**Kick-off: small AC servo motor with encoder and timing pulley**

Our customer sells servo drives to builders of small assembly and labelling machines. It needs a matching 30 W motor, made under contract, with an incremental encoder, flying leads and a clamp-on timing pulley. Volume is 30,000 a year. Works cost should stay below €45, pulley and leads included.

**Performance**
- 0.095 N·m continuous at 3000 rpm, 0.28 N·m peak, 5000 rpm maximum.
- The drive gives 200 V three-phase, 1.0 A rms continuous and 3 A rms peak. Its DC link reaches 325 V.
- Ambient is 40 °C, on a machine plate that sheds heat at 3 K/W. Insulation is class B, tested at 1500 V to the frame.

**Interfaces**
- 38 mm square flange; pilot 30 h7, 3 mm high; four M3 screws on a 45 mm circle. The plate is tapped, so the screws go in from the motor side.
- Shaft 7 h6, 25 mm long, no key.
- 2GT belt, 9 mm wide, 36-tooth pulley, belt centre 13 mm ahead of the flange face. Belt pull is 49 N and axial load 29 N.
- The pulley must go on and off without blows and hold three times peak torque.

**Encoder**
- 2500 lines a turn, index and commutation signals, 5 V supply.
- Position error within a turn below 0.1°.
- It must be possible to open the encoder with hand tools.

**Size and mass**
- At most 72 mm behind the flange face.
- At most 35 mm from the shaft axis on the lead side, the leads themselves aside, and 22 mm on the other three.
- At most 320 g with leads and pulley.

**Environment and leads**
- IP65, except at the shaft opening and the leads' ends.
- Both leads leave on one side, toward the front, at least 200 mm long with open ends. A tug or twist must not reach an electrical joint.
- Brake and overload protection are outside this job: the drive trips on current.

**Design reasoning**

**What 30 W asks of a 38 mm frame**

0.095 N·m at 314 rad/s is 29.8 W. The drive's 1.0 A sets the torque each ampere must give. The belt sets the shaft: 49 N at 13 mm ahead of the flange face, with 29 N along the axis. At 36 teeth of 2 mm the pitch radius is 11.5 mm, so peak torque adds up to 0.28 / 0.0115 = 24 N of tooth force, inside the 49 N.

**Magnet and core length**

I use a neodymium ring, 19.4 mm outside, 2 mm thick and 14 mm long, in a 20 mm bore. The core is 13.5 mm long and the motor ends 67 mm behind the flange face. Ferrite is cheaper but gives about a third of the flux density. It would need a core about three times as long, 40.5 mm, and a motor of 94 mm against the 72 allowed.

With eight poles and 4 × 60 turns a phase I estimate a linkage of 0.0137 Wb. Torque is then 1.5 × 4 × 0.0137 × 1.41 = 0.116 N·m at 1.0 A rms. At 3 A it is 0.35 before saturation and about 0.34 after it. Back-EMF at 5000 rpm is 2094 × 0.0137 = 28.7 V a phase, far below the supply.

The warm magnet sets the length. At 75 °C its field is about 0.12 % × 55 = 6.6 % weaker. A core of 11.5 mm would give 0.099 N·m cold but only 0.093 of the 0.095 warm, and 0.27 of the 0.28 at peak.

**Twelve separate teeth**

A one-piece stator ring needs slot openings wide enough for a winding needle, and wide openings make the rotor cog. I build twelve single-tooth stacks, wind each in the open, and close them into a laser-welded ring. The slot openings are then only 0.5 mm. The magnet's poles are skewed by 15°, one of the 24 cogs a turn, to cancel most of what remains.

Each tooth is 27 stamped sheets of 0.5 mm M400-50A steel, locked by dimples. The three at each end are smaller and form 34 mm spigots, ground from the bore after welding, so both brackets centre on the bore. Polyester liners stand 1.8 mm past the core, and moulded PBT insulators carry the end turns. A ring-shaped board on 24 terminal pins joins the coils in a star.

The price is a hard-worked wire: 1.0 A in 0.28 mm copper is 16 A/mm². Each phase has 4 × 0.78 = 3.12 Ω. Rated torque takes 0.095 / 0.116 = 0.82 A, so the loss is 3 × 0.82² × 3.12 = 6.3 W cold. Hot, the weaker magnet asks for 0.88 A and the copper has 28 % more resistance: 3 × 0.88² × 3.12 × 1.28 = 9.3 W. That warms the mount by 3 × 9.3 = 28 K before iron loss, and I expect about 91 °C in the winding.

**A round body with four ears**

The M3 screws enter from behind, on a 45 mm circle. A square 38 mm housing would cover their heads. I make the body a 38 mm circle with four ears, 30° above and below the lead axis. A 5.5 mm screw head clears it by about 0.7 mm.

The ears carry four M2.5 tie screws, which clamp front bracket, stator and rear bracket. Their heads sink below the flange face. The same four threads in the rear bracket take the encoder cover's screws from behind.

Both brackets are die-cast A380, turned only at the fits and faces and in the room for the coil ends. Milling them from bar would suit a few hundred; at 30,000 a year the cost aim decides for casting. The castings carry 1° of draft on the body, 3° or more on cores, and 0.4 mm of stock where they are turned.

**Which bearing is fixed**

The encoder's optical gap is 0.15 mm. If the front bearing located the shaft, the tolerance of both brackets and the sheet stack would enter that gap. So the rear bearing, a 696, is clamped by a retainer plate. The front one, a 698, floats against a wave spring of 30 N.

- Centres are 34.7 mm apart and the belt runs 16 mm ahead of the front one. The front bearing carries 49 × 50.7 / 34.7 = 72 N and the rear one 23 N.
- A rearward push adds to the spring: 30 + 29 = 59 N on the rear bearing's shoulder.
- A forward pull of 29 N stays just below the spring's force. If the spring is weaker, the retainer takes the rest.

The shaft is C45, hardened and ground. Its weakest section under the belt is the grinding relief behind the 7 mm end, 6.6 mm across: 49 × 10.5 = 515 N·mm over 28 mm³ gives 18 MPa.

**Reading 2500 lines**

A magnet and Hall chip on the shaft end would be short and dirt-proof, but its usual error of a few tenths of a degree misses 0.1°. A housed optical encoder meets it, yet brings its own bearings and a coupling, which the cost aim can't carry. I build the optics on the motor's own bearing.

A 26 mm glass disc sits on an aluminium hub, fitted H6/h5 on a 5 mm stub of the shaft. The fit gives at most 0.0065 mm of offset and disc centring 0.005. Over the track radius of 10.8 mm that is 0.06°, before bearing run-out. At 5000 rpm the signal is 83.3 × 2500 = 208 kHz; the bought detector chip handles 400.

A shim under the hub is picked for the gap. Two settings are then made live. A pin key turns the hub to the locked rotor through a hole in the encoder board. The detector board also shifts by 0.2 mm under its screws to find the strongest signal.

**Leads and water**

Each lead has a brass ring crimped on its jacket to a hexagon. Pockets in the power cap and the encoder's hood hold these rings, so pull, push and twist end in the plastic. The phases run unbroken to the connection board. The earth core ends in a lug on the rear bracket.

The cover gasket is squeezed from 0.8 to 0.65 mm and the cap gasket from 1.0 to 0.8; moulded feet set both. A 0.15 mm epoxy coat seals the sheet edges, and soft copper washers seal the tie screws and earth the front bracket. Cap, cover and hood plate are injection-moulded PBT-GF30 V0; gaskets and lead bush are moulded nitrile rubber.

**A pulley that needs no key**

Half of the hub is cut away and a loose half clamp closes on the shaft with two M3 screws. At about 1000 N each and a friction of 0.15, they hold 2 × 1000 × 0.15 × 7 mm = 2.1 N·m. The toothed face is 10 mm wide. The pulley is cut from extruded toothed bar, so no teeth are machined.

**Building and opening it**

1. Rear bearing, retainer and insulating film go into the rear bracket.
2. The stator follows, its phases sliding through a slit into the bracket's window.
3. Rotor, wave spring, front bracket and tie screws go on from the front, then the power cap on the side.
4. The encoder is built up behind, run and set. The cover closes it, and the pulley is clamped on last.

For service, four screws free the cover. A 65 mm loop in the encoder wires lets it stand 50 mm off while the plug is pulled.

**Check against the brief**

- Continuous torque: 0.116 N·m by calculation with a cold magnet and 0.116 × 0.934 = 0.108 at 75 °C. That 14 % margin also covers iron and bearing drag and a magnet warmer than the frame; to be tested.
- Peak torque: about 0.34 N·m cold and 0.34 × 0.934 = 0.32 hot; to be tested.
- 5000 rpm: met on voltage and encoder frequency.
- Class B: about 91 °C expected, against 130; to be tested. It depends on the 3 K/W mount.
- 1500 V: to be tested.
- Flange, pilot, screws and shaft: met, 38 mm square, 30 h7 × 3 mm, four 3.4 mm holes on 45 mm, and 7 h6 reaching 25 mm past the flange face. The shaft's 8 mm shoulder stays within the pilot's height.
- Belt and axial load: met. Even a notch factor of 4 at the relief turns 18 MPa into only 72, against about 250 for C45 in rotating bending. The front bearing carries 72 N and is rated for about 2 kN; the rear one's 23 N across and 59 N along equal about 0.1 kN, against over 1 kN.
- Pulley grip: met by calculation, 2.1 N·m against 0.84. Fitting without blows: not shown. The bore is drawn at 7.0 mm without limits, on a shaft of up to 7.0; it needs a sliding fit such as H7.
- Lines: met, 2500 on the disc. 5 V supply: met for the detector and temperature sensor; the parts still missing must run on it too. Signals: missed as modelled. The detector gives index and commutation, but the encoder board still needs a line driver and a small controller that sends the commutation serially. Error below 0.1°: to be tested. The 0.06° from hub and disc leaves about 0.007 mm of offset for the run-out of bearing and stub, which must first be given limits.
- Encoder opens with hand tools: met.
- Length: met, 67 mm.
- Lead side: met, 31.3 mm at the power cap. Other sides: met, 20 mm at the cover's tabs.
- Mass: 293 g estimated; to be weighed.
- IP65: to be tested.
- Leads: met, about 230 mm for the shorter, its bare cores included. Pull and twist: to be tested.
- Cost: not costed. Parts and labour must be priced against the €45 before release. Cast brackets, an encoder without its own bearings and the extruded pulley bar serve it.

Two weak spots stay open. The shaft opening has only a 0.3 mm gap, so the motor shouldn't stand shaft-up under spray; if the customer's machines need that, it must get a shaft seal. The pulley has no flanges, so the machine must guide the belt; we must ask whether it does, and add flanges if not. A third I can't accept: a poor mount can overheat the winding at a current that the drive accepts, and burn someone or start a fire. The encoder board therefore carries a temperature sensor, meant to report over the serial commutation signal. Protection is still missed, because the drive must also switch off on it, and the model has nothing that does. The customer has still to agree to that, since its drive trips on current. How the signal carries the reading has to be settled with them, the board must get the controller that reads the sensor and sends its value, and the trip point has to be found by test on a poor mount. The motor must not be released before.

design.py (build123d, millimetres) builds the pieces and their assembly, and ends with product, the parts list, where each made piece names the folder of its shop programs. Its other words: bodies: what moves as one, the first standing still; joins: how the copies of a body hold; joints: a tree, each at 0 in the pose drawn; cables: drawn only; order: each copy with the way it comes from, and how far; show: about six seconds of the product at work; in_place: wound, tied or threaded where it sits; yearly: how many are made in a year; spec: the ratings, loads, sizes and flows of such a product; drives: what moves each axis; tools: tool points with their payload; tolerances: datums, sizes and fits that matter, by piece. Part 1 of 3:

FILE: design.py
"""30 W AC servo motor in the 38 frame, with optical encoder, flying leads and a clamp-on timing pulley."""
from math import asin, atan2, cos, hypot, radians, sin, sqrt, tan

from build123d import *


# The motor's own frame: Z runs along the shaft from the flange face to the rear, X points to the lead outlets.

FRAME = 38
FLANGE_T, FLANGE_CORNER, FLANGE_EDGE = 6, 2.5, 0.8
PILOT_D, PILOT_H = 30, 3
MOUNT_PCD, MOUNT_D = 45, 3.4
SHAFT_D, SHAFT_H6, SHAFT_OUT = 7, 0.005, 25

# ---- Body: a circle with four ears, which carry the tie screws and the cover screws
BODY_L = 67
FRONT_L, REAR_L = 14.5, 14
EAR_CREASE, EAR_SLOPE, EAR_R, EAR_BLEND = 14.1, 10, 2.5, 2
TIE_R, TIE_ANGLES = 19, (30, 150, 210, 330)
TIE_D, TIE_CLEAR, TIE_L = 2.5, 2.8, 30
TIE_SINK, TIE_SINK_W = 3, 5  # head recesses in the flange face
SPOT_D, SPOT_DEPTH, SEAL_D, SEAL_T = 4.8, 0.2, 4.5, 0.5  # bare seats for the soft washers that seal the tie screws and earth the front bracket
LEAD_IN = 0.3
CAST_DRAFT, CORE_DRAFT, CAST_FILLET, MOULD_DRAFT, STOCK = 1, 3, 0.8, 0.6, 0.4

# ---- Stator: twelve welded single-tooth stacks, 8 poles, star winding
TEETH = 12
TOOTH_PITCH = 360 / TEETH
LAM_T, LAMS, END_LAMS = 0.5, 21, 3  # the end laminations are smaller and form the spigots
BORE_D, SPIGOT_D, SPIGOT_DEPTH = 20, 34, 1.8  # the spigots are ground h6 from the bore once the ring is welded
TOOTH_W, SHOE_W, SHOE_EDGE, SHOE_ROOT, YOKE_X = 2.6, 4.7, 10.3, 10.9, 15.5  # slot openings of 0.5
RIB_AT, RIB_R, SEAM_NOTCH = 17.5, 0.55, 0.2
DIMPLES, DIMPLE_D, DIMPLE_H, DIMPLE_PRESS = ((12, 0), (14.6, 0)), 1, 0.25, 0.02  # the die locks each lamination into the one before
SKIN_T = 0.15  # the coat that seals the stack's outside
FILM, FILM_OVER, FILM_LAP, SEAM_GAP = 0.2, 1.8, 1.1, 0.02  # slot liner: 2.0 of creepage from wire to core
SADDLE_H, SADDLE_R, CHEEK_D, CHEEK_W, TAPE_T, TAPE_W = 2.2, 0.6, 32.9, 5, 0.1, 5.3
INNER_CHEEK_H, OUTER_CHEEK_H, LEDGE_X, LEDGE_Z = 3.6, 4.7, 9.3, 1
TURNS, WIRE_D, WIRE_OVER = 60, 0.28, 0.33  # copper, and over grade 2 enamel; the liners hold 12 + 12 + 12 + 10 + 9 + 6 + 4 = 65
PIN_R, PIN_D, PIN_IN, PIN_OUT, WRAP_H = 10.2, 0.5, 2, 0.5, 0.8  # terminal pins for a coil's start and finish
RING_OD, RING_ID, RING_T = 32.4, 15, 0.8  # connection board
PHASE_R, PHASE_ANGLES, PHASE_HOLE, TAIL_HOLE = 13.6, (-45, -15, 15), 1.1, 0.7  # U, V and W, over the valleys between coils
BARRIER_D, BARRIER_BORE = 32, 10  # film between the board and the bearing retainer
STACK_L = LAMS * LAM_T
CORE_L = STACK_L + 2 * END_LAMS * LAM_T
CORE_Z = FRONT_L - END_LAMS * LAM_T
REAR_Z = FRONT_L + STACK_L
JOINT_Z = REAR_Z + REAR_L
RING_Z = CORE_Z + CORE_L + OUTER_CHEEK_H

# ---- Bearings (bore, inner ring, shield, outside, width): 698 floats in front, 696 is fixed behind
FRONT_BEARING, REAR_BEARING = (8, 11.5, 12, 19, 6), (6, 8.9, 9.4, 15, 5)
SEAT_PLAY, WAVE_H, WAVE_TURNS, LIP_D = 0.02, 1.6, 3, 8.6
ROOM_D, ROOM_DEPTH = 33.4, 7  # room for the coil ends, bored in both brackets
REAR_ROOM_DEPTH = 7.4  # the rear one reaches past the connection board
FRONT_FLOOR, FRONT_BOSS_D, FRONT_BOSS_Z = 3.6, 24.5, 6.4
REAR_WALL, REAR_FLOOR, REAR_BOSS_D, REAR_HOLE_D, WEB_W = 1.3, 2.4, 22, 12.5, 5.4
NOSE_D, NOSE_H = 18, 2.5  # the rear bearing's boss stands out behind and centres the encoder
RETAINER_T, RETAINER_D, RETAINER_AT, RETAINER_EAR = 1.2, 19.5, 11.2, 3
RETAINER_COLLAR, BEARING_NIP = 0.8, 0.15  # the ring stands proud of its seat by more than its width's tolerance
SEAT_Z = JOINT_Z + NOSE_H - REAR_WALL - REAR_BEARING[4]

# ---- Rotor
AIR_GAP, MAGNET_T, MAGNET_L, GLUE_GAP = 0.3, 2, 14, 0.1
POLES, COGS = 8, 24
SKEW = 360 / COGS  # the poles are magnetised askew by one cog over the core's length, which leaves 1 % of cogging
COLLAR_D, CORE_BORE, CORE_PRESS, CORE_LIP_D, CORE_LIP = 11, 9, 0.025, 18, 3
STUB_D, STUB_H5, STUB_END, STUB_THREAD, CENTRE_D = 5, 0.003, 49, 7.5, 2  # the stub centres the disc hub in a fit of H6/h5
RELIEF_W, RELIEF_DEPTH, SLIP, JOURNAL_PRESS = 0.9, 0.2, 0.01, 0.004  # journals k5
MAGNET_D = BORE_D - 2 * AIR_GAP
MAGNET_Z = FRONT_L + (STACK_L - MAGNET_L) / 2

# ---- Encoder: 2500 lines, index and three commutation tracks
BASE_H, BASE_D, BASE_FLAT, BASE_GROOVE, HEAD_POCKET_D, HEAD_POCKET_H = 6, 32, 14.4, (10.8, 12.9, 3), 4.6, 2
POST_AT, POST_D, M2_CLEAR = 15.3, 4.1, 2.2
DOWEL_D, DOWEL_L, DOWEL_OUT, DOWEL_HOLE, DOWEL_SEAT = 2, 6, 2, 2.05, 1.99
HOLDER_H, HOLDER_ID, HOLDER_WALL = 10, 26.8, 0.9
PEG_AT, PEG_ANGLES, PEG_D, PEG_H, PEG_HOLE = 14.4, (-38, 38), 1.5, 1.2, 1.6  # locate the holder on the base
TRACK_R, BOARD_T = 10.8, 1
DETECTOR_W, DETECTOR_H, MASK_T, MASK_GAP = 4, 1.5, 0.5, 0.15
DISC_D, DISC_BORE, DISC_T = 26, 9, 1
HUB_D, HUB_L, HUB_FLANGE_D, HUB_FLANGE_T, HUB_END = 8.4, 11, 13, 1.2, 1.8
KEY_PINS, KEY_PIN_D, KEY_PIN_DEPTH, KEY_HOLE_D, DUST_SEAL_D = 6.6, 1.2, 1.5, 9, 11.5  # a tubular pin key of 8.5 turns the hub through the board
SHIM_D, SHIM_T = 8, 0.4  # picked from 0.05 to 0.75 to set the gap between disc and mask
TRIM_AT, TRIM_ANGLES, TRIM_D, TRIM_PLAY = 15.6, (108, -108), 1.6, 0.2  # the detector board's screws lie outside disc and holder
ARM_ROOT, ARM_W, TRIM_NOTCH = (-7.4, 9), 3.6, 3
HEADER_X, HEADER_PINS, HEADER_PITCH, HEADER_HOLE = -15.7, 9, 1.27, 0.65
HEADER_PIN_W, HEADER_STRIP_T, HEADER_W, HEADER_SOCKET_H, HEADER_MATE = 0.4, 1, 2, 4.4, 3
TAB_X, TAB_W = -16.85, 12.4  # both boards reach out to the header
LED_D, LED_L, LED_FLANGE_D, LED_FLANGE_T, LED_SEAT_H, LED_PITCH, LED_HOLE = 4.7, 5.1, 5.3, 0.4, 5.2, 2.54, 0.7  # TO-46 can with its lens
SOCKET_X, SOCKET_WAYS, PLUG_OUT = 12.5, 10, 2  # mouth of the JST SH socket
THERMAL_AT, THERMAL_SIZE = (4.4, 12.5), (2.9, 2.4, 1.1)  # beside an encoder screw, which brings heat from the rear bracket
DECK_Z = JOINT_Z + BASE_H
DETECTOR_Z = DECK_Z + BOARD_T
DISC_Z = DETECTOR_Z + DETECTOR_H + MASK_T + MASK_GAP
SHIM_Z = SEAT_Z + REAR_BEARING[4]
HUB_Z = SHIM_Z + SHIM_T
MAIN_Z = DECK_Z + HOLDER_H

# ---- Cord grips: a hexagon ring is crimped on each lead's jacket and lies in a pocket
GRIP_AF, GRIP_L, GRIP_BORE, GRIP_PLAY, GRIP_WALL = 8.4, 2.5, 6.2, 0.1, 1
GRIP_HALF = GRIP_AF / 2 + GRIP_PLAY

# ---- Encoder cover with its hood
COVER_GASKET_T, COVER_GAP = 0.8, 0.65
COVER_WALL, COVER_END, COVER_EDGE, COVER_EARS_W = 1.15, 2, 2, 38.5
HEAD_SINK, HEAD_SINK_D = 1.9, 5.4
HOOD_W, HOOD_FOOT, HOOD_REAR, HOOD_RISE, HOOD_FALL = 23, 22.3, 24, 35, 20
CHANNEL_W, HOOD_FLOOR = 14.1, 19.1  # way of the encoder lead between the ears
PLATE_T, PLATE_OVER, GROMMET_AT, GROMMET_D, GROMMET_LIP = 3, 0.8, 5.7, 8, 9
GROMMET_BORE, GROMMET_IN, BACKSTOP_Y, BACKSTOP_X = 6.4, 0.8, 3.6, 21  # two ribs in the hood stand behind the grip ring
CLIP_ANGLES, CLIP_W, CLIP_T, CLIP_OVER, CLIP_ON = (60, 120, 180, 240, 300), 4.8, 0.8, 1.6, 1.4
CLIP_R = 0.6
CLIP_PLAY, GASKET_BORE = 0.2, 35
STOP_ANGLES, STOP_AT, STOP_W = (45, 60, 120, 135, 225, 240, 300, 315), 16.55, 1  # ribs whose feet set the gasket's squeeze
HOOD_GRIP = GROMMET_IN + GRIP_L  # from the hood plate to the back of the grip ring
COVER_Z = JOINT_Z + COVER_GAP
COVER_L = BODY_L - COVER_Z
HOOD_PEAK = (HOOD_REAR - HOOD_FOOT + COVER_L * tan(radians(HOOD_FALL))) / (tan(radians(HOOD_RISE)) + tan(radians(HOOD_FALL)))
HOOD_TOP = HOOD_FOOT + HOOD_PEAK * tan(radians(HOOD_RISE))

# ---- Power cap; its own X runs along the motor from the screws, its Z away from the pad
CAP_AT, CAP_FRONT, CAP_REAR, CAP_H = 27.4, -11.2, 11.3, 11.5
CAP_W, CAP_SCREW_Y, CAP_WALL = 22, 6.2, 1.3
CAP_BAND, CAP_STEP, CAP_EDGE, CAP_SLOPE_X, CAP_SLOPE = 2.6, 0.15, 0.8, 3.8, 38
CAP_SEAT, CAP_RECESS_W = 4.6, 5.5
CAP_GASKET_T, CAP_GAP, GASKET_LIP, GASKET_LIP_W = 1, 0.8, 2.3, 12
CAP_LEAD_H, BUSH_NOSE, CAP_FOOT_D = 5.2, 9, 4.6
BUSH_W, BUSH_END, BUSH_BORE, BUSH_SQUEEZE = 17.4, -7.6, 6.4, 0.5
WINDOW_Y, WINDOW_L, WINDOW_W, SLIT_W, LINER_T, LINER_H = 3, 7.3, 3.6, 2, 0.85, 2.4
EARTH_AT, LUG_REACH, LUG_T, LUG_H = (34.5, -6.5), 4, 0.5, 3.2
CAP_GRIP = BUSH_END + GRIP_WALL + 2 * GRIP_PLAY  # front of the grip ring
CAP_X = FRAME / 2 + CAP_GAP
CAP_BOSS = CAP_RECESS_W / 2 + 1

# ---- Pulley: 36 grooves for a 2GT belt (tooth 0.75 high, tip R0.555, flanks R1 about centres 0.4 off); its two M3 at 0.6 N m hold 2 N m on the shaft
BELT_PITCH, PULLEY_TEETH, PITCH_LINE, GROOVE_DEPTH = 2, 36, 0.254, 0.76
GROOVE_R, FLANK_R, FLANK_OFF, TIP_R = 0.6, 1.05, 0.4, 0.15
PULLEY_Z, PULLEY_L, PULLEY_FACE, PULLEY_LEAN = -24.5, 16.5, 10, 18
CLAMP_L, CLAMP_H, CLAMP_GAP, CLAMP_SCREWS, M3_CLEAR, SPRING_WASHER_T = 5.7, 6.3, 0.5, 12, 3.4, 1
CLAMP_THREAD = 5.5
PULLEY_D = round(PULLEY_TEETH * BELT_PITCH / radians(180) - 2 * PITCH_LINE, 1)

# ---- Leads and labels
POWER_D, ENCODER_D, POWER_CORE_D, SIGNAL_CORE_D = 7, 6.8, 1.7, 0.8
LABEL_T = 0.1
PLATE_LABEL = (41.6, 20.8, 44)  # start, length, half angle
TYPE_LABEL = (28, 6.2, 45)


def polar(r, angle):
    return r * cos(radians(angle)), r * sin(radians(angle))


def lean(angle, length):
    return length * tan(radians(angle))


TIES = [polar(TIE_R, a) for a in TIE_ANGLES]
POSTS = [(0, POST_AT), (0, -POST_AT)]
RETAINER_SCREWS = [(0, RETAINER_AT), (0, -RETAINER_AT)]
HEADER = [(HEADER_X, (k - (HEADER_PINS - 1) / 2) * HEADER_PITCH) for k in range(HEADER_PINS)]
LED_LEGS = [(-TRACK_R, LED_PITCH / 2), (-TRACK_R, -LED_PITCH / 2)]
TRIM_SCREWS = [polar(TRIM_AT, a) for a in TRIM_ANGLES]
PEGS = [polar(PEG_AT, a) for a in PEG_ANGLES]
KEY_HOLES = [(KEY_PINS / 2, 0), (-KEY_PINS / 2, 0)]
TERMINALS = [polar(PIN_R, side * TOOTH_PITCH / 4) for side in (-1, 1)]
WINDOW_Z = RING_Z + RING_T + POWER_CORE_D / 2
SLIT_Y = WINDOW_Y - (WINDOW_L - WINDOW_W) / 2
UP = (Align.CENTER, Align.CENTER, Align.MIN)
DOWN = (Align.CENTER, Align.CENTER, Align.MAX)


def half_section(points, rounded=(), radius=0):
    """A profile of (radius, z) to revolve, with the corners of the given numbers rounded."""
    with BuildSketch(Plane.XZ) as profile:
        with BuildLine():
            Polyline(*points, close=True)
        make_face()
        if rounded:
            fillet([profile.vertices().sort_by_distance((*points[k], 0))[0] for k in rounded], radius)
    return profile.sketch


def ear_height(x):
    return sqrt((FRAME / 2) ** 2 - EAR_CREASE**2) + lean(EAR_SLOPE, EAR_CREASE - x)


def ears(width, square=False):
    """The band across the body that ends in the four ears; square leaves the corners at the outlets sharp."""
    root, tip = EAR_CREASE - 2, width / 2
    half = [(root, -ear_height(root)), (tip, -ear_height(tip)), (tip, ear_height(tip)), (root, ear_height(root))]
    with BuildSketch() as band:
        Polygon(*half, *[(-x, -y) for x, y in half], align=None)
        fillet([v for v in band.vertices() if v.X < -root - 1 or (v.X > root + 1 and not square)], EAR_R)
    return band.sketch


def body_section(square=False):
    with BuildSketch() as section:
        Circle(FRAME / 2)
        Rectangle(2 * EAR_CREASE + 4, FRAME + 2, mode=Mode.INTERSECT)
        add(ears(FRAME, square))
        fillet([v for v in section.vertices() if abs(abs(v.X) - EAR_CREASE) < 0.01], EAR_BLEND)
    return section.sketch


# ---------------------------------------------------------------- brackets


def webs(boss, z):
    """A bearing boss with four webs out to the wall."""
    with BuildSketch(Plane.XY.offset(z)) as cross:
        Circle(boss / 2)
        Rectangle(FRAME, WEB_W)
        Rectangle(WEB_W, FRAME)
        fillet(cross.vertices().filter_by(lambda v: hypot(v.X, v.Y) < ROOM_D / 2), 1.2)
    return cross.sketch


def web_ends(hollow):
    """The edges at which the webs meet the wall."""
    return [e for e in hollow.edges() if e.bounding_box().size.Z > 1 and abs(e.center().Y) > 1 and hypot(e.center().X, e.center().Y) > ROOM_D / 2 - 1]


def front_room():
    """What the die's core forms: room for the coil ends, pockets between the webs, and the bearing seat with its stock"""
    top, room, seat, lip = FRONT_L + STOCK, ROOM_D / 2, FRONT_BEARING[3] / 2 - STOCK, LIP_D / 2 - STOCK
    with BuildPart() as hollow:
        revolve(half_section([(0, top), (room, top), (room - lean(CORE_DRAFT, top - FRONT_FLOOR), FRONT_FLOOR), (0, FRONT_FLOOR)]), Axis.Z)
        extrude(webs(FRONT_BOSS_D, FRONT_BOSS_Z), amount=FRONT_BOSS_Z - FRONT_FLOOR, dir=(0, 0, -1), taper=-CORE_DRAFT, mode=Mode.SUBTRACT)
        fillet(web_ends(hollow), 1)
        fillet(hollow.edges().group_by(Axis.Z)[0], CAST_FILLET)
        revolve(half_section([(0, FRONT_BOSS_Z), (seat, FRONT_BOSS_Z), (seat - lean(CORE_DRAFT, FRONT_BOSS_Z), STOCK - WAVE_H), (lip, STOCK - WAVE_H),
                              (lip - lean(CORE_DRAFT, PILOT_H), -PILOT_H - STOCK), (0, -PILOT_H - STOCK)]), Axis.Z)
    return hollow.part


def tie_recesses():
    """Recesses for the tie screws' heads, open to the flange's sides"""
    with BuildPart() as recesses:
        with BuildSketch(Plane.XY.offset(TIE_SINK)):
            for x, y in TIES:
                SlotCenterPoint((x * 1.25, y), (x, y), TIE_SINK_W)
        extrude(amount=TIE_SINK + STOCK, dir=(0, 0, -1), taper=-2 * CORE_DRAFT)
    return recesses.part


def front_casting():
    """The front bracket as it leaves the die, parted at the flange's rounded rear edge."""
    parting = FLANGE_T - FLANGE_EDGE
    with BuildPart() as casting:
        with BuildSketch(Plane.XY.offset(parting)) as flange:
            RectangleRounded(FRAME, FRAME, FLANGE_CORNER)
        extrude(amount=FLANGE_EDGE)
        fillet(casting.edges().group_by(Axis.Z)[-1], FLANGE_EDGE - 0.1)
        extrude(flange.sketch, amount=parting + STOCK, dir=(0, 0, -1), taper=CAST_DRAFT)
        with BuildSketch(Plane.XY.offset(parting)):
            add(body_section())
            offset(amount=-0.05, kind=Kind.INTERSECTION)
        extrude(amount=FRONT_L + STOCK - parting, taper=CAST_DRAFT)
        with Locations((0, 0, -PILOT_H - STOCK)):
            Cone(PILOT_D / 2 + STOCK, PILOT_D / 2 + STOCK + lean(CORE_DRAFT, PILOT_H), PILOT_H, align=UP)
        add(front_room(), mode=Mode.SUBTRACT)
        add(tie_recesses(), mode=Mode.SUBTRACT)
    return casting.part


def front_face_profile():
    """Turned from the shaft end: pilot and flange face."""
    pilot = PILOT_D / 2 - SLIP / 2
    return [(0, -PILOT_H), (pilot - LEAD_IN, -PILOT_H), (pilot, LEAD_IN - PILOT_H), (pilot, 0), (FRAME, 0)]


def front_bore_profile():
    """Turned from the stator side: spigot recess, room for the coil ends, bearing seat and shaft opening."""
    spigot, seat = (SPIGOT_D + SEAT_PLAY) / 2, (FRONT_BEARING[3] + SEAT_PLAY) / 2
    return [(spigot + LEAD_IN, FRONT_L), (spigot, FRONT_L - LEAD_IN), (spigot, FRONT_L - SPIGOT_DEPTH), (ROOM_D / 2, FRONT_L - SPIGOT_DEPTH),
            (ROOM_D / 2, FRONT_L - ROOM_DEPTH), (seat + LEAD_IN, FRONT_L - ROOM_DEPTH), (seat + LEAD_IN, FRONT_BOSS_Z), (seat, FRONT_BOSS_Z - LEAD_IN), (seat, -WAVE_H), (LIP_D / 2, -WAVE_H), (LIP_D / 2, -PILOT_H - 1)]


def make_front_bracket():
    with BuildPart() as bracket:
        add(front_casting())
        revolve(half_section([*front_face_profile(), (FRAME, -PILOT_H - 1), (0, -PILOT_H - 1)]), Axis.Z, mode=Mode.SUBTRACT)
        revolve(half_section([(0, FRONT_L + 1), (FRAME, FRONT_L + 1), (FRAME, FRONT_L), *front_bore_profile(), (0, -PILOT_H - 1)]), Axis.Z, mode=Mode.SUBTRACT)
        with PolarLocations(MOUNT_PCD / 2, 4, start_angle=45):
            Cylinder(MOUNT_D / 2, FLANGE_T, align=UP, mode=Mode.SUBTRACT)
        with Locations(*TIES):
            Cylinder(TIE_CLEAR / 2, FRONT_L, align=UP, mode=Mode.SUBTRACT)
            Cylinder(SPOT_D / 2, TIE_SINK + SPOT_DEPTH, align=UP, mode=Mode.SUBTRACT)
    return bracket.part


def rear_room():
    """What the die's core forms: room for coil ends and board, pockets between the webs, and the bearing seat with its stock"""
    top, floor, boss_z, shoulder = REAR_L + NOSE_H + STOCK, REAR_L - REAR_FLOOR, SEAT_Z + BEARING_NIP - REAR_Z - STOCK, SHIM_Z - REAR_Z - STOCK
    room, seat, hole = ROOM_D / 2, REAR_BEARING[3] / 2 - STOCK, REAR_HOLE_D / 2 - STOCK
    with BuildPart() as hollow:
        revolve(half_section([(0, -STOCK), (room, -STOCK), (room - lean(CORE_DRAFT, floor), floor), (0, floor)]), Axis.Z)
        extrude(webs(REAR_BOSS_D, boss_z), amount=floor - boss_z, taper=-CORE_DRAFT, mode=Mode.SUBTRACT)
        fillet(web_ends(hollow), 1)
        fillet(hollow.edges().group_by(Axis.Z)[-1], CAST_FILLET)
        revolve(half_section([(0, boss_z), (seat, boss_z), (seat - lean(CORE_DRAFT, shoulder - boss_z), shoulder), (hole, shoulder),
                              (hole - lean(CORE_DRAFT, top - shoulder), top), (0, top)]), Axis.Z)
        # Pockets for the retainer's collars
        with Locations(*[(x, y, boss_z) for x, y in RETAINER_SCREWS]):
            Cone(1.85, 1.75, STOCK + RETAINER_COLLAR + 0.2, align=UP)
    return hollow.part


def rear_casting():
    """The rear bracket as it leaves the die, parted at its rear face; z = 0 lies on the stator."""
    top = REAR_L + STOCK
    with BuildPart() as casting:
        with BuildSketch(Plane.XY.offset(top)):
            add(body_section(square=True))
            pad = [(x, ear_height(x)) for x in (FRAME / 2 - 1, FRAME / 2 + STOCK + lean(CAST_DRAFT, top))]
            Polygon(*[(x, -y) for x, y in pad], *pad[::-1], align=None)
        extrude(amount=top + STOCK, dir=(0, 0, -1), taper=CAST_DRAFT)
        with Locations((0, 0, top)):
            Cone(NOSE_D / 2 + STOCK + lean(CORE_DRAFT, NOSE_H), NOSE_D / 2 + STOCK, NOSE_H, align=UP)
        add(rear_room(), mode=Mode.SUBTRACT)
    return casting.part


def rear_face_profile():
    """Turned from the encoder side: the nose and the rear face."""
    nose, top = NOSE_D / 2 - SLIP / 2, REAR_L + NOSE_H
    return [(0, top), (nose - LEAD_IN, top), (nose, top - LEAD_IN), (nose, REAR_L), (FRAME, REAR_L)]


def rear_bore_profile():
    """Turned from the stator side: spigot recess, room for the coil ends, retainer face, bearing seat and the hub's way."""
    spigot, seat, face = (SPIGOT_D + SEAT_PLAY) / 2, (REAR_BEARING[3] + SLIP) / 2, RETAINER_AT + RETAINER_EAR + 0.3
    boss_z, shoulder = SEAT_Z + BEARING_NIP - REAR_Z, SHIM_Z - REAR_Z
    return [(spigot + LEAD_IN, 0), (spigot, LEAD_IN), (spigot, SPIGOT_DEPTH), (ROOM_D / 2, SPIGOT_DEPTH), (ROOM_D / 2, REAR_ROOM_DEPTH), (face, REAR_ROOM_DEPTH), (face, boss_z),
            (seat + LEAD_IN, boss_z), (seat, boss_z + LEAD_IN), (seat, shoulder), (REAR_HOLE_D / 2, shoulder), (REAR_HOLE_D / 2, REAR_L + NOSE_H + 1)]


PAD = Plane(origin=(FRAME / 2, 0, -REAR_Z), x_dir=(0, 0, 1), z_dir=(1, 0, 0))  # x as along the motor
PAD_TAPS = [(CAP_AT, CAP_SCREW_Y), (CAP_AT, -CAP_SCREW_Y), EARTH_AT]
PAD_DEPTH, DOWEL_DEPTH = 5, 2.6


def make_rear_bracket():
    with BuildPart() as bracket:
        add(rear_casting())
        revolve(half_section([(0, -1), (FRAME, -1), (FRAME, 0), *rear_bore_profile(), (0, REAR_L + NOSE_H + 1)]), Axis.Z, mode=Mode.SUBTRACT)
        revolve(half_section([*rear_face_profile(), (FRAME, 2 * REAR_L), (0, 2 * REAR_L)]), Axis.Z, mode=Mode.SUBTRACT)
        split(bisect_by=PAD, keep=Keep.BOTTOM)
        # M2.5 through each ear: the tie screw enters from the front, the cover screw from behind
        with Locations(*TIES):
            Cylinder(TIE_D / 2, REAR_L, align=UP, mode=Mode.SUBTRACT)
        # Retainer screws, encoder screws and the encoder's dowel
        with Locations((0, 0, REAR_L)):
            with Locations(*RETAINER_SCREWS):
                Cylinder(M2_CLEAR / 2, REAR_L / 2 + 1, align=DOWN, mode=Mode.SUBTRACT)
            with Locations(*POSTS):
                Cylinder(1, REAR_L / 2 + 1, align=DOWN, mode=Mode.SUBTRACT)
            with Locations((POST_AT, 0)):
                Cylinder(DOWEL_HOLE / 2, DOWEL_DEPTH, align=DOWN, mode=Mode.SUBTRACT)
        # Pad: window for the phases, a slit by which they slide in as the stator goes on, M2.5 for the cap and the earth lug
        with BuildSketch(PAD):
            with Locations((WINDOW_Z, WINDOW_Y)):
                SlotOverall(WINDOW_L, WINDOW_W, rotation=90)
            with Locations((WINDOW_Z, SLIT_Y)):
                Rectangle(REAR_L, SLIT_W, align=(Align.MAX, Align.CENTER))
            with Locations(*PAD_TAPS):
                Circle(TIE_D / 2)
        extrude(amount=-PAD_DEPTH, mode=Mode.SUBTRACT)
    return bracket.part


def make_retainer():
    with BuildPart() as retainer:
        with BuildSketch() as plate:
            Circle(RETAINER_D / 2)
            SlotCenterToCenter(2 * RETAINER_AT, 2 * RETAINER_EAR, rotation=90)
            fillet([v for v in plate.vertices() if abs(hypot(v.X, v.Y) - RETAINER_D / 2) < 0.01 and abs(v.Y) > 1], 1)
            Circle(REAR_HOLE_D / 2, mode=Mode.SUBTRACT)
        extrude(amount=RETAINER_T)
        # Drawn collars give the M2 threads a diameter's length
        with Locations(*RETAINER_SCREWS):
            Cylinder(1 + RETAINER_T / 2, RETAINER_T + RETAINER_COLLAR, align=UP)
            Cylinder(1, RETAINER_T + RETAINER_COLLAR, align=UP, mode=Mode.SUBTRACT)
    return retainer.part


def make_barrier():
    return ring(BARRIER_D, BARRIER_BORE, FILM)


# ---------------------------------------------------------------- stator


def tooth_ear(outside):
    """The lobe round a tie screw, which spans one segment from seam to seam."""
    x, y = polar(outside / 2, TOOTH_PITCH / 2)
    lobe = EAR_R - (FRAME - outside) / 2
    flank = atan2(y, TIE_R - x) - asin(lobe / hypot(y, TIE_R - x))
    with BuildSketch() as ear:
        Polygon((x, -y), (TIE_R + lobe / sin(flank), 0), (x, y), align=None)
        fillet(ear.vertices().sort_by(Axis.X)[-1], lobe)
    return ear.sketch


def tooth_outline(outside, locking=True, eared=False):
    """One segment, its tooth along X. A rib on one joining face enters the groove of the next."""
    half = TOOTH_PITCH / 2
    side = [(BORE_D / 2 - 1, SHOE_W / 2), (SHOE_EDGE, SHOE_W / 2), (SHOE_ROOT, TOOTH_W / 2), (YOKE_X, TOOTH_W / 2), (YOKE_X, lean(half, YOKE_X)), polar(FRAME, half)]
    with BuildSketch() as segment:
        Polygon(*[(x, -y) for x, y in side], *side[::-1], align=None)
        Circle(outside / 2, mode=Mode.INTERSECT)
        Circle(BORE_D / 2, mode=Mode.SUBTRACT)
        if eared:
            add(tooth_ear(outside))
            with Locations((TIE_R, 0)):
                Circle(TIE_CLEAR / 2, mode=Mode.SUBTRACT)
        if locking:
            with Locations(polar(RIB_AT, -half)):
                Circle(RIB_R)
            with Locations(polar(RIB_AT, half)):
                Circle(RIB_R + SLIP, mode=Mode.SUBTRACT)
            # A vee at each seam takes the laser weld
            with PolarLocations(outside / 2 + SEAM_NOTCH, 2, start_angle=-half, angular_range=2 * TOOTH_PITCH):
                RegularPolygon(2 * SEAM_NOTCH, 4, mode=Mode.SUBTRACT)
    return segment.sketch


def lamination_from(outline):
    """One sheet with its two half-sheared dimples"""
    with BuildPart() as lamination:
        extrude(outline, amount=LAM_T)
        with Locations(*DIMPLES):
            Cylinder(DIMPLE_D / 2, DIMPLE_H, align=UP, mode=Mode.SUBTRACT)
        with Locations(*[(x, y, LAM_T) for x, y in DIMPLES]):
            Cylinder((DIMPLE_D + DIMPLE_PRESS) / 2, DIMPLE_H, align=UP)
    return lamination.part


def make_lamination():
    return lamination_from(tooth_outline(FRAME - 2 * SKIN_T))


def make_eared_lamination():
    return lamination_from(tooth_outline(FRAME - 2 * SKIN_T, eared=True))


def make_end_lamination():
    return lamination_from(tooth_outline(SPIGOT_D, locking=False))


def make_stator_coat():
    """Filled epoxy that hides the laminations' edges and makes the stack watertight; it sinks a little at the seams."""
    with BuildPart() as coat:
        with BuildSketch():
            for outside, mode in ((FRAME, Mode.ADD), (FRAME - 2 * SKIN_T, Mode.SUBTRACT)):
                Circle(outside / 2, mode=mode)
                for angle in TIE_ANGLES:
                    add(tooth_ear(outside), rotation=angle, mode=mode)
            with PolarLocations(FRAME / 2 + 0.25, TEETH, start_angle=TOOTH_PITCH / 2):
                RegularPolygon(0.33, 4, mode=Mode.SUBTRACT)
        extrude(amount=STACK_L)
    return coat.part


def slot_edge(x, inset):
    """The y at x of a line that runs this far inside the slot's middle."""
    return lean(TOOTH_PITCH / 2, x) - inset / cos(radians(TOOTH_PITCH / 2))


COIL_X = (SHOE_ROOT + FILM, YOKE_X - FILM)
SLEEVE_Y = TOOTH_W / 2 + FILM
LINER_L = CORE_L + 2 * FILM_OVER


def liner_line():
    """The middle of the film: a lap at the slot's mouth, along shoe, tooth and yoke, and back over the coil as the phase separator."""
    inner, outer, flank = SHOE_ROOT + FILM / 2, YOKE_X - FILM / 2, (TOOTH_W + FILM) / 2
    lap, flap = SEAM_GAP + 1.5 * FILM + SLIP, SEAM_GAP + FILM / 2
    return [*[(x, slot_edge(x, lap)) for x in (COIL_X[0] + FILM_LAP, inner)], (inner, flank), (outer, flank), *[(x, slot_edge(x, flap)) for x in (outer, SHOE_EDGE)]]


def make_slot_liner():  # one piece through the stack, which wraps one side of a coil all round
    with BuildPart() as liner:
        with BuildSketch():
            with BuildLine():
                FilletPolyline(*liner_line(), radius=1.5 * FILM)
            trace(line_width=FILM)
        extrude(amount=LINER_L / 2, both=True)
    return liner.part


def cheek(start, end):
    """A tooth's share of the ring between two x, less the room of the phase separators."""
    side = [(x, slot_edge(x, FILM + 3 * SEAM_GAP)) for x in (start, end)]
    with BuildSketch() as share:
        Polygon(*[(x, -y) for x, y in side], *side[::-1], align=None)
    return share.sketch


def coil_former():
    """A saddle for the end turns between two cheeks, standing on the stack's end at z = 0."""
    with BuildPart() as former:
        with BuildSketch(Plane.YZ.offset(SHOE_ROOT)) as saddle:
            Rectangle(TOOTH_W, SADDLE_H, align=(Align.CENTER, Align.MIN))
            fillet(saddle.vertices().group_by(Axis.Y)[-1], SADDLE_R)
        extrude(amount=YOKE_X - SHOE_ROOT)
        with BuildSketch():
            add(cheek(BORE_D / 2 - 1, SHOE_ROOT))
            Circle(BORE_D / 2 + 0.05, mode=Mode.SUBTRACT)
        extrude(amount=INNER_CHEEK_H)
        with BuildSketch():
            with Locations((YOKE_X, 0)):
                Rectangle(FRAME, CHEEK_W, align=(Align.MIN, Align.CENTER))
            Circle(CHEEK_D / 2, mode=Mode.INTERSECT)
        extrude(amount=OUTER_CHEEK_H)
    return former.part


def make_insulator():  # two pegs sit in the first lamination's dimples
    with BuildPart() as insulator:
        add(coil_former())
        with Locations(*DIMPLES):
            Cylinder(DIMPLE_D / 2 - SEAT_PLAY, DIMPLE_H - 0.05, align=DOWN)
    return insulator.part


def terminal_pins():
    """A rear insulator's two pins in their places."""
    with BuildPart() as pins:
        with Locations(*[(x, y, INNER_CHEEK_H - PIN_IN) for x, y in TERMINALS]):
            add(make_terminal_pin())
    return pins.part


def make_terminal_insulator():  # sits on the last lamination's dimples; a ledge behind the magnet's end is moulded over the terminal pins
    with BuildPart() as insulator:
        add(coil_former())
        with BuildSketch(Plane.XY.offset(LEDGE_Z)):
            add(cheek(LEDGE_X, SHOE_ROOT))
        extrude(amount=INNER_CHEEK_H - LEDGE_Z)
        add(terminal_pins(), mode=Mode.SUBTRACT)
        with Locations(*DIMPLES):
            Cylinder(DIMPLE_D / 2 + 2 * SEAT_PLAY, DIMPLE_H + 0.05, align=UP, mode=Mode.SUBTRACT)
    return insulator.part


def make_terminal_pin():
    with BuildPart() as pin:
        Cylinder(PIN_D / 2, PIN_IN + OUTER_CHEEK_H - INNER_CHEEK_H + RING_T + PIN_OUT, align=UP)
        chamfer(pin.edges().filter_by(GeomType.CIRCLE), 0.1)
    return pin.part


def make_coil():  # its ends are wrapped round the terminal pins; the ordered layers are drawn as their envelope
    long, corner, wraps = CORE_L + 2 * SADDLE_H, SADDLE_H - FILM_OVER, CORE_L / 2 + INNER_CHEEK_H
    flap, lap, step = SEAM_GAP + FILM + SLIP, SEAM_GAP + 2 * (FILM + SLIP), COIL_X[0] + FILM_LAP + 0.05
    rows = [(COIL_X[0], lap + 0.1, 0.1), (COIL_X[0] + FILM, lap, 0), (step, lap, 0), (step + FILM, flap, 0), (COIL_X[1] - FILM, flap, 0), (COIL_X[1], flap + 0.2, 0.1)]
    with BuildPart() as window:
        for x, _, ease in (rows[0], rows[1], rows[-2], rows[-1]):
            with BuildSketch(Plane.YZ.offset(x)):
                RectangleRounded(2 * (SLEEVE_Y + ease), long, corner)
        loft(ruled=True)
    with BuildPart() as coil:
        for x, inset, _ in rows:
            build = slot_edge(x, inset) - SLEEVE_Y
            with BuildSketch(Plane.YZ.offset(x)):
                RectangleRounded(2 * (SLEEVE_Y + build), long + 2 * build, corner + build)
        loft(ruled=True)
        add(window.part, mode=Mode.SUBTRACT)
        for x, y in TERMINALS:
            with BuildSketch(Plane.YZ.offset(x)):
                with Locations((y, wraps + WIRE_OVER / 2 + SLIP)):
                    Circle(WIRE_OVER / 2)
            extrude(amount=COIL_X[1] - 1 - x)
            with Locations((x, y, wraps)):
                Cylinder(PIN_D / 2 + WIRE_D, WRAP_H, align=UP)
                Cylinder(PIN_D / 2, WRAP_H, align=UP, mode=Mode.SUBTRACT)
    return coil.part


def make_end_tape():  # closes the gaps between the outer cheeks toward the bracket, and stands past the end turns
    return ring(CHEEK_D + 2 * TAPE_T, CHEEK_D, TAPE_W)


def make_connection_board():  # lies on the outer cheeks; the 24 terminal pins locate and hold it
    with BuildPart() as board:
        with BuildSketch():
            Circle(RING_OD / 2)
            Circle(RING_ID / 2, mode=Mode.SUBTRACT)
            with PolarLocations(0, TEETH):
                with Locations(*TERMINALS):
                    Circle(TAIL_HOLE / 2, mode=Mode.SUBTRACT)
            with Locations(*[polar(PHASE_R, a) for a in PHASE_ANGLES]):
                Circle(PHASE_HOLE / 2, mode=Mode.SUBTRACT)
        extrude(amount=RING_T)
    return board.part


# ---------------------------------------------------------------- rotor


def shaft_steps():
    """Diameter, from and to of each step of the shaft."""
    core = MAGNET_Z - CORE_LIP
    return [(SHAFT_D - SHAFT_H6, -SHAFT_OUT, -2.5), (FRONT_BEARING[0] + JOURNAL_PRESS, -2.5, FRONT_BEARING[4]), (COLLAR_D, FRONT_BEARING[4], core),
            (CORE_BORE + CORE_PRESS, core, MAGNET_Z + MAGNET_L), (8, MAGNET_Z + MAGNET_L, SEAT_Z),
            (REAR_BEARING[0] + JOURNAL_PRESS, SEAT_Z, SHIM_Z - 0.2), (STUB_D - STUB_H5, SHIM_Z - 0.2, STUB_END)]


def shaft_reliefs():
    """Root diameter and start of the grinding relief at each shoulder."""
    end, front, _, core, _, rear, stub = shaft_steps()
    return [(d - 2 * RELIEF_DEPTH, z - RELIEF_W) for d, _, z in (end, front)] + [(d - 2 * RELIEF_DEPTH, z) for d, z, _ in (core, rear, stub)]


def make_shaft():
    steps = shaft_steps()
    points = [(0, -SHAFT_OUT)]
    for k, (d, start, end) in enumerate(steps):
        points += [(d / 2 - LEAD_IN, start), (d / 2, start + LEAD_IN)] if k < 2 else [(d / 2, start)]
        points += [(d / 2, end - LEAD_IN), (d / 2 - LEAD_IN, end)] if k > 2 else [(d / 2, end)]
    with BuildPart() as shaft:
        revolve(half_section([*points, (0, STUB_END)]), Axis.Z)
        for d, z in shaft_reliefs():
            revolve(half_section([(d / 2, z), (COLLAR_D, z), (COLLAR_D, z + RELIEF_W), (d / 2, z + RELIEF_W)]), Axis.Z, mode=Mode.SUBTRACT)
        with Locations((0, 0, STUB_END)):
            Cylinder(TIE_D / 2, STUB_THREAD, align=DOWN, mode=Mode.SUBTRACT)
            Cylinder(2.05 / 2, STUB_THREAD + 1.5, align=DOWN, mode=Mode.SUBTRACT)
        with Locations((0, 0, -SHAFT_OUT)):  # centre hole
            Cone(CENTRE_D / 2, 0, CENTRE_D / 2 / tan(radians(30)), align=UP, mode=Mode.SUBTRACT)
    return shaft.part


def core_profile():
    seat, length = MAGNET_D / 2 - MAGNET_T - GLUE_GAP / 2, CORE_LIP + MAGNET_L
    return [(seat - LEAD_IN, length), (seat, length - LEAD_IN), (seat, CORE_LIP), (CORE_LIP_D / 2, CORE_LIP), (CORE_LIP_D / 2, 0)]


def make_rotor_core():
    bore = CORE_BORE / 2
    with BuildPart() as core:
        revolve(half_section([*core_profile(), (bore + LEAD_IN, 0), (bore, LEAD_IN), (bore, CORE_LIP + MAGNET_L)]), Axis.Z)
    return core.part


def ring(outside, bore, height, edge=0):
    with BuildPart() as part:
        with BuildSketch():
            Circle(outside / 2)
            Circle(bore / 2, mode=Mode.SUBTRACT)
        extrude(amount=height)
        if edge:
            chamfer(part.edges().filter_by(GeomType.CIRCLE).group_by(SortBy.RADIUS)[-1], edge)
    return part.part


def make_magnet_ring():
    return ring(MAGNET_D, MAGNET_D - 2 * MAGNET_T, MAGNET_L, 0.2)


def ball_path(size, play=0):
    """The ring that a bearing's balls sweep; it sinks into the inner ring's raceway."""
    ball = (size[3] - size[0]) * 0.27
    with BuildPart() as path:
        with Locations((0, 0, size[4] / 2)):
            Torus((size[3] + size[0]) / 4, ball / 2 + play)
    return path.part


def make_inner_ring(size):
    with BuildPart() as inner:
        add(ring(size[1], size[0], size[4]))
        add(ball_path(size, SEAT_PLAY), mode=Mode.SUBTRACT)
    return inner.part


def make_outer_ring(size):  # drawn as one with its balls and shields
    with BuildPart() as outer:
        add(ring(size[3], size[2], size[4], 0.3))
        add(ball_path(size))
    return outer.part


def make_wave_washer():  # three waves a turn, crest to crest; its turns are drawn as closed rings
    strip, inside, outside = 0.25, 7.2, 9.3
    pitch = (WAVE_H - SEAT_PLAY) / WAVE_TURNS
    rise = lambda a: (pitch + SEAT_PLAY - strip) / 2 * (1 + cos(radians(3 * a)))
    with BuildPart() as washer:
        for k in range(WAVE_TURNS):
            stagger = k % 2 * 2 * SEAT_PLAY  # every other turn lies a little further in
            corners = [(r - stagger, k * pitch + z) for r, z in ((inside, 0), (outside, 0), (outside, strip), (inside, strip))]
            rims = [Edge.make_spline([Vector(*polar(r, a + 30 + 60 * k), rise(a) + z) for a in range(0, 360, 10)], periodic=True) for r, z in corners]
            add(Solid(Shell([Face.make_surface_from_curves(rims[n - 1], rims[n]) for n in range(4)])).fix())
    return washer.part


# ---------------------------------------------------------------- encoder


def hub_profile():
    seat, pilot = DISC_Z - HUB_Z, (DISC_BORE - GLUE_GAP) / 2
    return [(pilot - LEAD_IN, HUB_L), (pilot, HUB_L - LEAD_IN), (pilot, seat), (HUB_FLANGE_D / 2, seat), (HUB_FLANGE_D / 2, seat - HUB_FLANGE_T), (HUB_D / 2, seat - HUB_FLANGE_T), (HUB_D / 2, 0)]


def make_disc_hub():  # a pin key turns and holds it by two holes while its screw clamps it through the shim on the rear bearing
    bore, floor = STUB_D / 2, HUB_L - HUB_END
    with BuildPart() as hub:
        revolve(half_section([*hub_profile(), (bore + LEAD_IN, 0), (bore, LEAD_IN), (bore, floor), (TIE_CLEAR / 2, floor), (TIE_CLEAR / 2, HUB_L)]), Axis.Z)
        with Locations(*[(x, y, HUB_L) for x, y in KEY_HOLES]):
            Cylinder(KEY_PIN_D / 2, KEY_PIN_DEPTH, align=DOWN, mode=Mode.SUBTRACT)
    return hub.part


def make_shim():
    return ring(SHIM_D, STUB_D, SHIM_T)


def make_code_disc():  # its tracks are centred under a microscope within 0.005, in the play on the hub's pilot, as the glue sets
    return ring(DISC_D, DISC_BORE, DISC_T)


def base_room():
    """What the die's core forms: the seat for the bracket's nose, the hub's way, a groove, and pockets for the retainer screws' heads"""
    (inner, outer, deep), seat, floor, hole = BASE_GROOVE, NOSE_D / 2 - STOCK, NOSE_H + LEAD_IN - STOCK, HUB_D / 2 + 0.4
    flare = lean(2 * CORE_DRAFT, deep + STOCK)
    with BuildPart() as room:
        revolve(half_section([(0, -STOCK), (seat, -STOCK), (seat - lean(CORE_DRAFT, floor), floor), (hole + lean(CORE_DRAFT, BASE_H), floor), (hole, BASE_H + STOCK), (0, BASE_H + STOCK)]), Axis.Z)
        revolve(half_section([(inner - flare, -STOCK), (inner, deep), (outer, deep), (outer + flare, -STOCK)], (1, 2), 0.6), Axis.Z)
        with BuildSketch(Plane.XY.offset(HEAD_POCKET_H)):
            for x, y in RETAINER_SCREWS:
                SlotCenterPoint((x, y * 0.8), (x, y), HEAD_POCKET_D)
        extrude(amount=HEAD_POCKET_H + STOCK, dir=(0, 0, -1), taper=-CORE_DRAFT)
    return room.part


def base_casting():
    """The encoder base as it leaves the die, parted at its underside."""
    with BuildPart() as casting:
        with BuildSketch(Plane.XY.offset(-STOCK)) as outline:
            Circle(BASE_D / 2)
            split(bisect_by=Plane.YZ.offset(-BASE_FLAT))
            with Locations((POST_AT, 0)):
                Circle(POST_D / 2)
            for post, screw in zip(POSTS, TRIM_SCREWS):
                SlotCenterPoint(tuple((a + b) / 2 for a, b in zip(post, screw)), post, ARM_W)
            fillet(outline.vertices().filter_by(lambda v: abs(hypot(v.X, v.Y) - BASE_D / 2) < 0.01), 1)
        extrude(amount=BASE_H + 2 * STOCK)
        draft(casting.faces().filter_by(Plane.XY, reverse=True), Plane.XY.offset(-STOCK), CAST_DRAFT)
        add(base_room(), mode=Mode.SUBTRACT)
    return casting.part


def base_seat_profile():
    """The bore that pilots on the rear bracket's nose."""
    seat, floor = (NOSE_D + SEAT_PLAY) / 2, NOSE_H + LEAD_IN
    return [(seat + LEAD_IN, 0), (seat, LEAD_IN), (seat, floor), (HUB_D / 2, floor)]


def make_encoder_base():
    with BuildPart() as base:
        add(base_casting())
        revolve(half_section([(FRAME, 0), *base_seat_profile(), (HUB_D / 2, BASE_H), (FRAME, BASE_H)]), Axis.Z, mode=Mode.INTERSECT)
        with BuildSketch():
            for places, d in ((POSTS, M2_CLEAR), (TRIM_SCREWS, TRIM_D), (PEGS, PEG_HOLE), ([(POST_AT, 0)], DOWEL_SEAT)):
                with Locations(*places):
                    Circle(d / 2)
        extrude(amount=BASE_H, mode=Mode.SUBTRACT)
    return base.part


def make_dowel():
    with BuildPart() as pin:
        Cylinder(DOWEL_D / 2, DOWEL_L, align=UP)
        chamfer(pin.edges().filter_by(GeomType.CIRCLE), 0.2)
    return pin.part


def board_tab():
    """The tongue by which a board reaches out to the header."""
    with BuildSketch() as tab:
        with Locations((TAB_X, 0)):
            RectangleRounded(8, TAB_W, 1, align=(Align.MIN, Align.CENTER))
    return tab.sketch


def detector_arms(width):
    """The two arms by which the detector board reaches out under the holder to its screws."""
    with BuildSketch() as arms:
        for (x, y), side in zip(TRIM_SCREWS, (1, -1)):
            SlotCenterPoint(((x + ARM_ROOT[0]) / 2, (y + side * ARM_ROOT[1]) / 2), (x, y), width)
    return arms.sketch


def make_detector_board():  # floats under its screws until it is trimmed on the live signals
    rim, edge = HOLDER_ID / 2 - 2 * TRIM_PLAY, -6.2
    with BuildPart() as board:
        with BuildSketch() as outline:
            Circle(rim)
            split(bisect_by=Plane.YZ.offset(edge), keep=Keep.BOTTOM)
            add(board_tab())
            add(detector_arms(ARM_W))
            fillet([v for v in outline.vertices() if abs(hypot(v.X, v.Y) - rim) < 0.01 or abs(v.X - edge) < 0.01], 0.6)
            with Locations(*TRIM_SCREWS):
                Circle(TRIM_D / 2 + TRIM_PLAY, mode=Mode.SUBTRACT)
            with Locations(*HEADER):
                Circle(HEADER_HOLE / 2, mode=Mode.SUBTRACT)
        extrude(amount=BOARD_T)
    return board.part


def make_main_board():
    with BuildPart() as board:
        with BuildSketch() as outline:
            Circle(POST_AT + 2)
            Rectangle(12, FRAME, mode=Mode.INTERSECT)
            Circle(BASE_D / 2)
            add(board_tab())
            # Notches let a key down to the detector board's screws
            for x, y in TRIM_SCREWS:
                SlotCenterPoint((x * 1.2, y * 1.2), (x, y), TRIM_NOTCH, mode=Mode.SUBTRACT)
            fillet([v for v in outline.vertices() if abs(v.X - 6) < 0.01], 0.6)
            Circle(KEY_HOLE_D / 2, mode=Mode.SUBTRACT)
            for places, d in ((POSTS, M2_CLEAR), (HEADER, HEADER_HOLE), (LED_LEGS, LED_HOLE)):
                with Locations(*places):
                    Circle(d / 2, mode=Mode.SUBTRACT)
        extrude(amount=BOARD_T)
    return board.part

def make_dust_seal():  # shuts the key's hole once the hub is set
    with BuildPart() as seal:
        Cylinder(DUST_SEAL_D / 2, LABEL_T, align=UP)
    return seal.part


def holder_pins():
    """The tapered holes for the encoder screws, and the emitter's seat"""
    with BuildPart() as pins:
        with Locations(*POSTS):
            Cone(M2_CLEAR / 2, M2_CLEAR / 2 + lean(MOULD_DRAFT, HOLDER_H), HOLDER_H, align=UP)
        with Locations((-TRACK_R, 0, HOLDER_H)):
            for d, deep in ((LED_FLANGE_D + 0.2, LED_FLANGE_T), (LED_D + 0.1, LED_SEAT_H)):
                Cone(d / 2, d / 2 + lean(MOULD_DRAFT, deep), deep, align=DOWN)
    return pins.part


def make_emitter_holder():  # dust ring with the emitter's seat
    inside, slope, seat, play = HOLDER_ID / 2, lean(MOULD_DRAFT, HOLDER_H), LED_D / 2 + 1.2, 2 * TRIM_PLAY
    with BuildPart() as holder:
        Cone(inside + HOLDER_WALL - slope / 2, inside + HOLDER_WALL + slope / 2, HOLDER_H, align=UP)
        for places, d in ((POSTS, POST_D), (PEGS, PEG_D + 0.7)):
            with Locations(*places):
                Cone(d / 2 - slope, d / 2, HOLDER_H, align=UP)
        Cone(inside, inside - slope, HOLDER_H, align=UP, mode=Mode.SUBTRACT)
        with Locations(*PEGS):
            Cone(PEG_D / 2 - 0.05, PEG_D / 2, PEG_H, align=DOWN)
        with BuildSketch(Plane.XY.offset(HOLDER_H)):
            with Locations((-TRACK_R, 0)):
                Circle(seat)
                Rectangle(inside - TRACK_R + 1, 2 * seat, align=(Align.MAX, Align.CENTER))
            Circle(inside + HOLDER_WALL - 0.2, mode=Mode.INTERSECT)
        extrude(amount=LED_SEAT_H, dir=(0, 0, -1), taper=MOULD_DRAFT)
        add(holder_pins(), mode=Mode.SUBTRACT)
        # Notches clear the detector board's tongue, its arms and their screws
        with Locations((-inside, 0)):
            Box(6, TAB_W + 2 * play + 1, BOARD_T + 0.3, align=UP, mode=Mode.SUBTRACT)
        extrude(detector_arms(ARM_W + 2 * play), amount=BOARD_T + TRIM_D + 0.3, taper=MOULD_DRAFT, mode=Mode.SUBTRACT)
    return holder.part


def make_detector():
    with BuildPart() as chip:
        Box(DETECTOR_W, DETECTOR_W, DETECTOR_H, align=UP)
    return chip.part


def make_mask():  # comes bonded on the chip; its windows interleave A, B, /A and /B, so that quadrature doesn't depend on where it sits
    with BuildPart() as mask:
        Box(DETECTOR_W, DETECTOR_W, MASK_T, align=UP)
    return mask.part


def make_emitter():  # its lens gives a parallel beam of 4
    flange, can = LED_FLANGE_D / 2, LED_D / 2
    with BuildPart() as led:
        revolve(half_section([(0, 0), (flange, 0), (flange, LED_FLANGE_T), (can, LED_FLANGE_T), (can, LED_L - 1), (can - 0.3, LED_L - 1), (can - 0.3, LED_L), (0, LED_L)], (6,), 0.9), Axis.Z)
        with GridLocations(0, LED_PITCH, 1, 2):
            Cylinder(0.45 / 2, BOARD_T + 1, align=DOWN)
    return led.part


def make_header_strip():
    with BuildPart() as strip:
        with BuildSketch():
            Rectangle(HEADER_W, HEADER_PINS * HEADER_PITCH)
            with GridLocations(0, HEADER_PITCH, 1, HEADER_PINS):
                Rectangle(HEADER_PIN_W, HEADER_PIN_W, mode=Mode.SUBTRACT)
        extrude(amount=HEADER_STRIP_T)
    return strip.part


HEADER_TIP = DETECTOR_Z + HEADER_SOCKET_H - HEADER_MATE


def make_header_pin():
    with BuildPart() as pin:
        Box(HEADER_PIN_W, HEADER_PIN_W, MAIN_Z + BOARD_T + 0.8 - HEADER_TIP, align=UP)
    return pin.part


def make_header_socket():
    with BuildPart() as socket:
        Box(HEADER_W, HEADER_PINS * HEADER_PITCH + 0.3, HEADER_SOCKET_H, align=UP)
        with GridLocations(0, HEADER_PITCH, 1, HEADER_PINS):
            Box(HEADER_PIN_W, 0.2, BOARD_T + 0.8, align=DOWN)
        # Each contact lies behind a funnel
        with Locations((0, 0, HEADER_SOCKET_H)):
            with GridLocations(0, HEADER_PITCH, 1, HEADER_PINS):
                Box(HEADER_PIN_W, HEADER_PIN_W, HEADER_MATE + 0.5, align=DOWN, mode=Mode.SUBTRACT)
                Cone(0.3, 0.55, 0.5, align=DOWN, mode=Mode.SUBTRACT)
    return socket.part


def plug_nose(grip=0):
    """The part of the plug that enters the socket, with its keying rib."""
    with BuildSketch(Plane.YZ) as nose:
        with Locations((0, 1.35)):
            Rectangle(SOCKET_WAYS + 0.6 + grip, 1.9)
        with Locations((SOCKET_WAYS / 2, 2.4)):
            Rectangle(0.6, 0.3)
    return nose.sketch


def make_socket():
    with BuildPart() as socket:
        Box(4.25, SOCKET_WAYS + 2, 2.9, align=(Align.MAX, Align.CENTER, Align.MIN))
        extrude(plug_nose(), amount=3, dir=(-1, 0, 0), mode=Mode.SUBTRACT)
    return socket.part


def make_thermal_sensor():
    with BuildPart() as chip:
        Box(*THERMAL_SIZE, align=UP)
    return chip.part


def make_plug():
    with BuildPart() as plug:
        extrude(plug_nose(grip=0.06), amount=3, dir=(-1, 0, 0))
        with Locations((0, 0, 0.1)):
            Box(PLUG_OUT, SOCKET_WAYS + 1, 2.6, align=(Align.MIN, Align.CENTER, Align.MIN))
    return plug.part


# ---------------------------------------------------------------- encoder cover


def hood_side(points):
    """A side view of the hood from (z, height) corners."""
    return half_section([(x, z) for z, x in points])


def cover_stops(outside):
    """The section of the ribs inside the cover, out to a radius"""
    with BuildSketch() as stops:
        for angle in STOP_ANGLES:
            with Locations(polar((STOP_AT + outside) / 2, angle)):
                Rectangle(outside - STOP_AT, STOP_W, rotation=angle)
    return stops.sketch


def cover_backstops():
    """Two ribs from the cover's end to the back of the grip ring, which keep the lead from being pushed in"""
    face = lambda z: HOOD_FOOT - (HOOD_GRIP + GRIP_PLAY) / cos(radians(HOOD_RISE)) + lean(HOOD_RISE, z)
    with BuildPart() as ribs:
        with BuildSketch():
            with Locations((BACKSTOP_X, BACKSTOP_Y), (BACKSTOP_X, -BACKSTOP_Y)):
                Rectangle(FRAME / 2, 0.8, align=(Align.MIN, Align.CENTER))
        extrude(amount=COVER_L, taper=-0.5)
        extrude(hood_side([(0, 0), (COVER_L, 0), (COVER_L, face(COVER_L)), (0, face(0))]), amount=HOOD_W, both=True, mode=Mode.INTERSECT)
    return ribs.part


def cover_room():
    """What the mould's core forms: the room for the encoder, the channel and the hood's hollow, all open to the front"""
    deep, seat = COVER_L - COVER_END, COVER_L - HEAD_SINK
    roof = lambda z: HOOD_REAR - COVER_WALL / cos(radians(HOOD_FALL)) + lean(HOOD_FALL, COVER_L - z)
    with BuildPart() as hood:
        with BuildSketch():
            with Locations((HOOD_FLOOR, 0)):
                RectangleRounded(FRAME / 2, HOOD_W - 2 * COVER_WALL, 0.6, align=(Align.MIN, Align.CENTER))
        extrude(amount=deep, taper=MOULD_DRAFT)
        extrude(hood_side([(0, 0), (deep, 0), (deep, roof(deep)), (0, roof(0))]), amount=HOOD_W, both=True, mode=Mode.INTERSECT)
    with BuildPart() as room:
        with BuildSketch():
            Circle(FRAME / 2 - COVER_WALL)
            with Locations(*TIES):
                Circle(EAR_R, mode=Mode.SUBTRACT)
            with Locations((HOOD_FLOOR + 1, 0)):
                Rectangle(8, CHANNEL_W, align=(Align.MAX, Align.CENTER))
            add(cover_stops(FRAME / 2), mode=Mode.SUBTRACT)
        extrude(amount=deep, taper=MOULD_DRAFT)
        with BuildSketch():
            with Locations((COVER_WALL - COVER_EARS_W / 2, 0)):
                Rectangle(5, CHANNEL_W - 0.5, align=(Align.MIN, Align.CENTER))
        extrude(amount=seat - COVER_WALL, taper=MOULD_DRAFT)
        add(hood.part)
        add(cover_backstops(), mode=Mode.SUBTRACT)
        # Pads under the screw heads
        with Locations(Plane.XY.offset(seat - 1.2)):
            with Locations(*TIES):
                Cylinder(HEAD_SINK_D / 2 + 1.1, 3, align=UP, mode=Mode.SUBTRACT)
    return room.part


def cover_clips():
    """Five tabs that reach over the gasket and centre the cover on the rear bracket."""
    outside = FRAME / 2 + CLIP_PLAY + CLIP_T
    with BuildPart() as clips:
        for angle in CLIP_ANGLES:
            with BuildSketch(Plane.YZ.rotated((0, 0, angle))):
                with Locations((0, -CLIP_OVER)):
                    RectangleRounded(CLIP_W, CLIP_OVER + CLIP_ON, CLIP_R, align=(Align.CENTER, Align.MIN))
            extrude(amount=FRAME)
        revolve(half_section([(outside - CLIP_T, -CLIP_OVER - 1), (outside, -CLIP_OVER - 1), (outside, CLIP_ON + 1), (FRAME / 2 - 0.5, CLIP_ON + 1), (FRAME / 2 - 0.5, 0), (outside - CLIP_T, 0)]),
                Axis.Z, mode=Mode.INTERSECT)
    return clips.part


def cover_pins():
    """The tapered holes for the cover screws."""
    long = COVER_L - HEAD_SINK
    with BuildPart() as pins:
        with Locations(*TIES):
            Cone(TIE_CLEAR / 2 + lean(MOULD_DRAFT, long), TIE_CLEAR / 2, long, align=UP)
    return pins.part
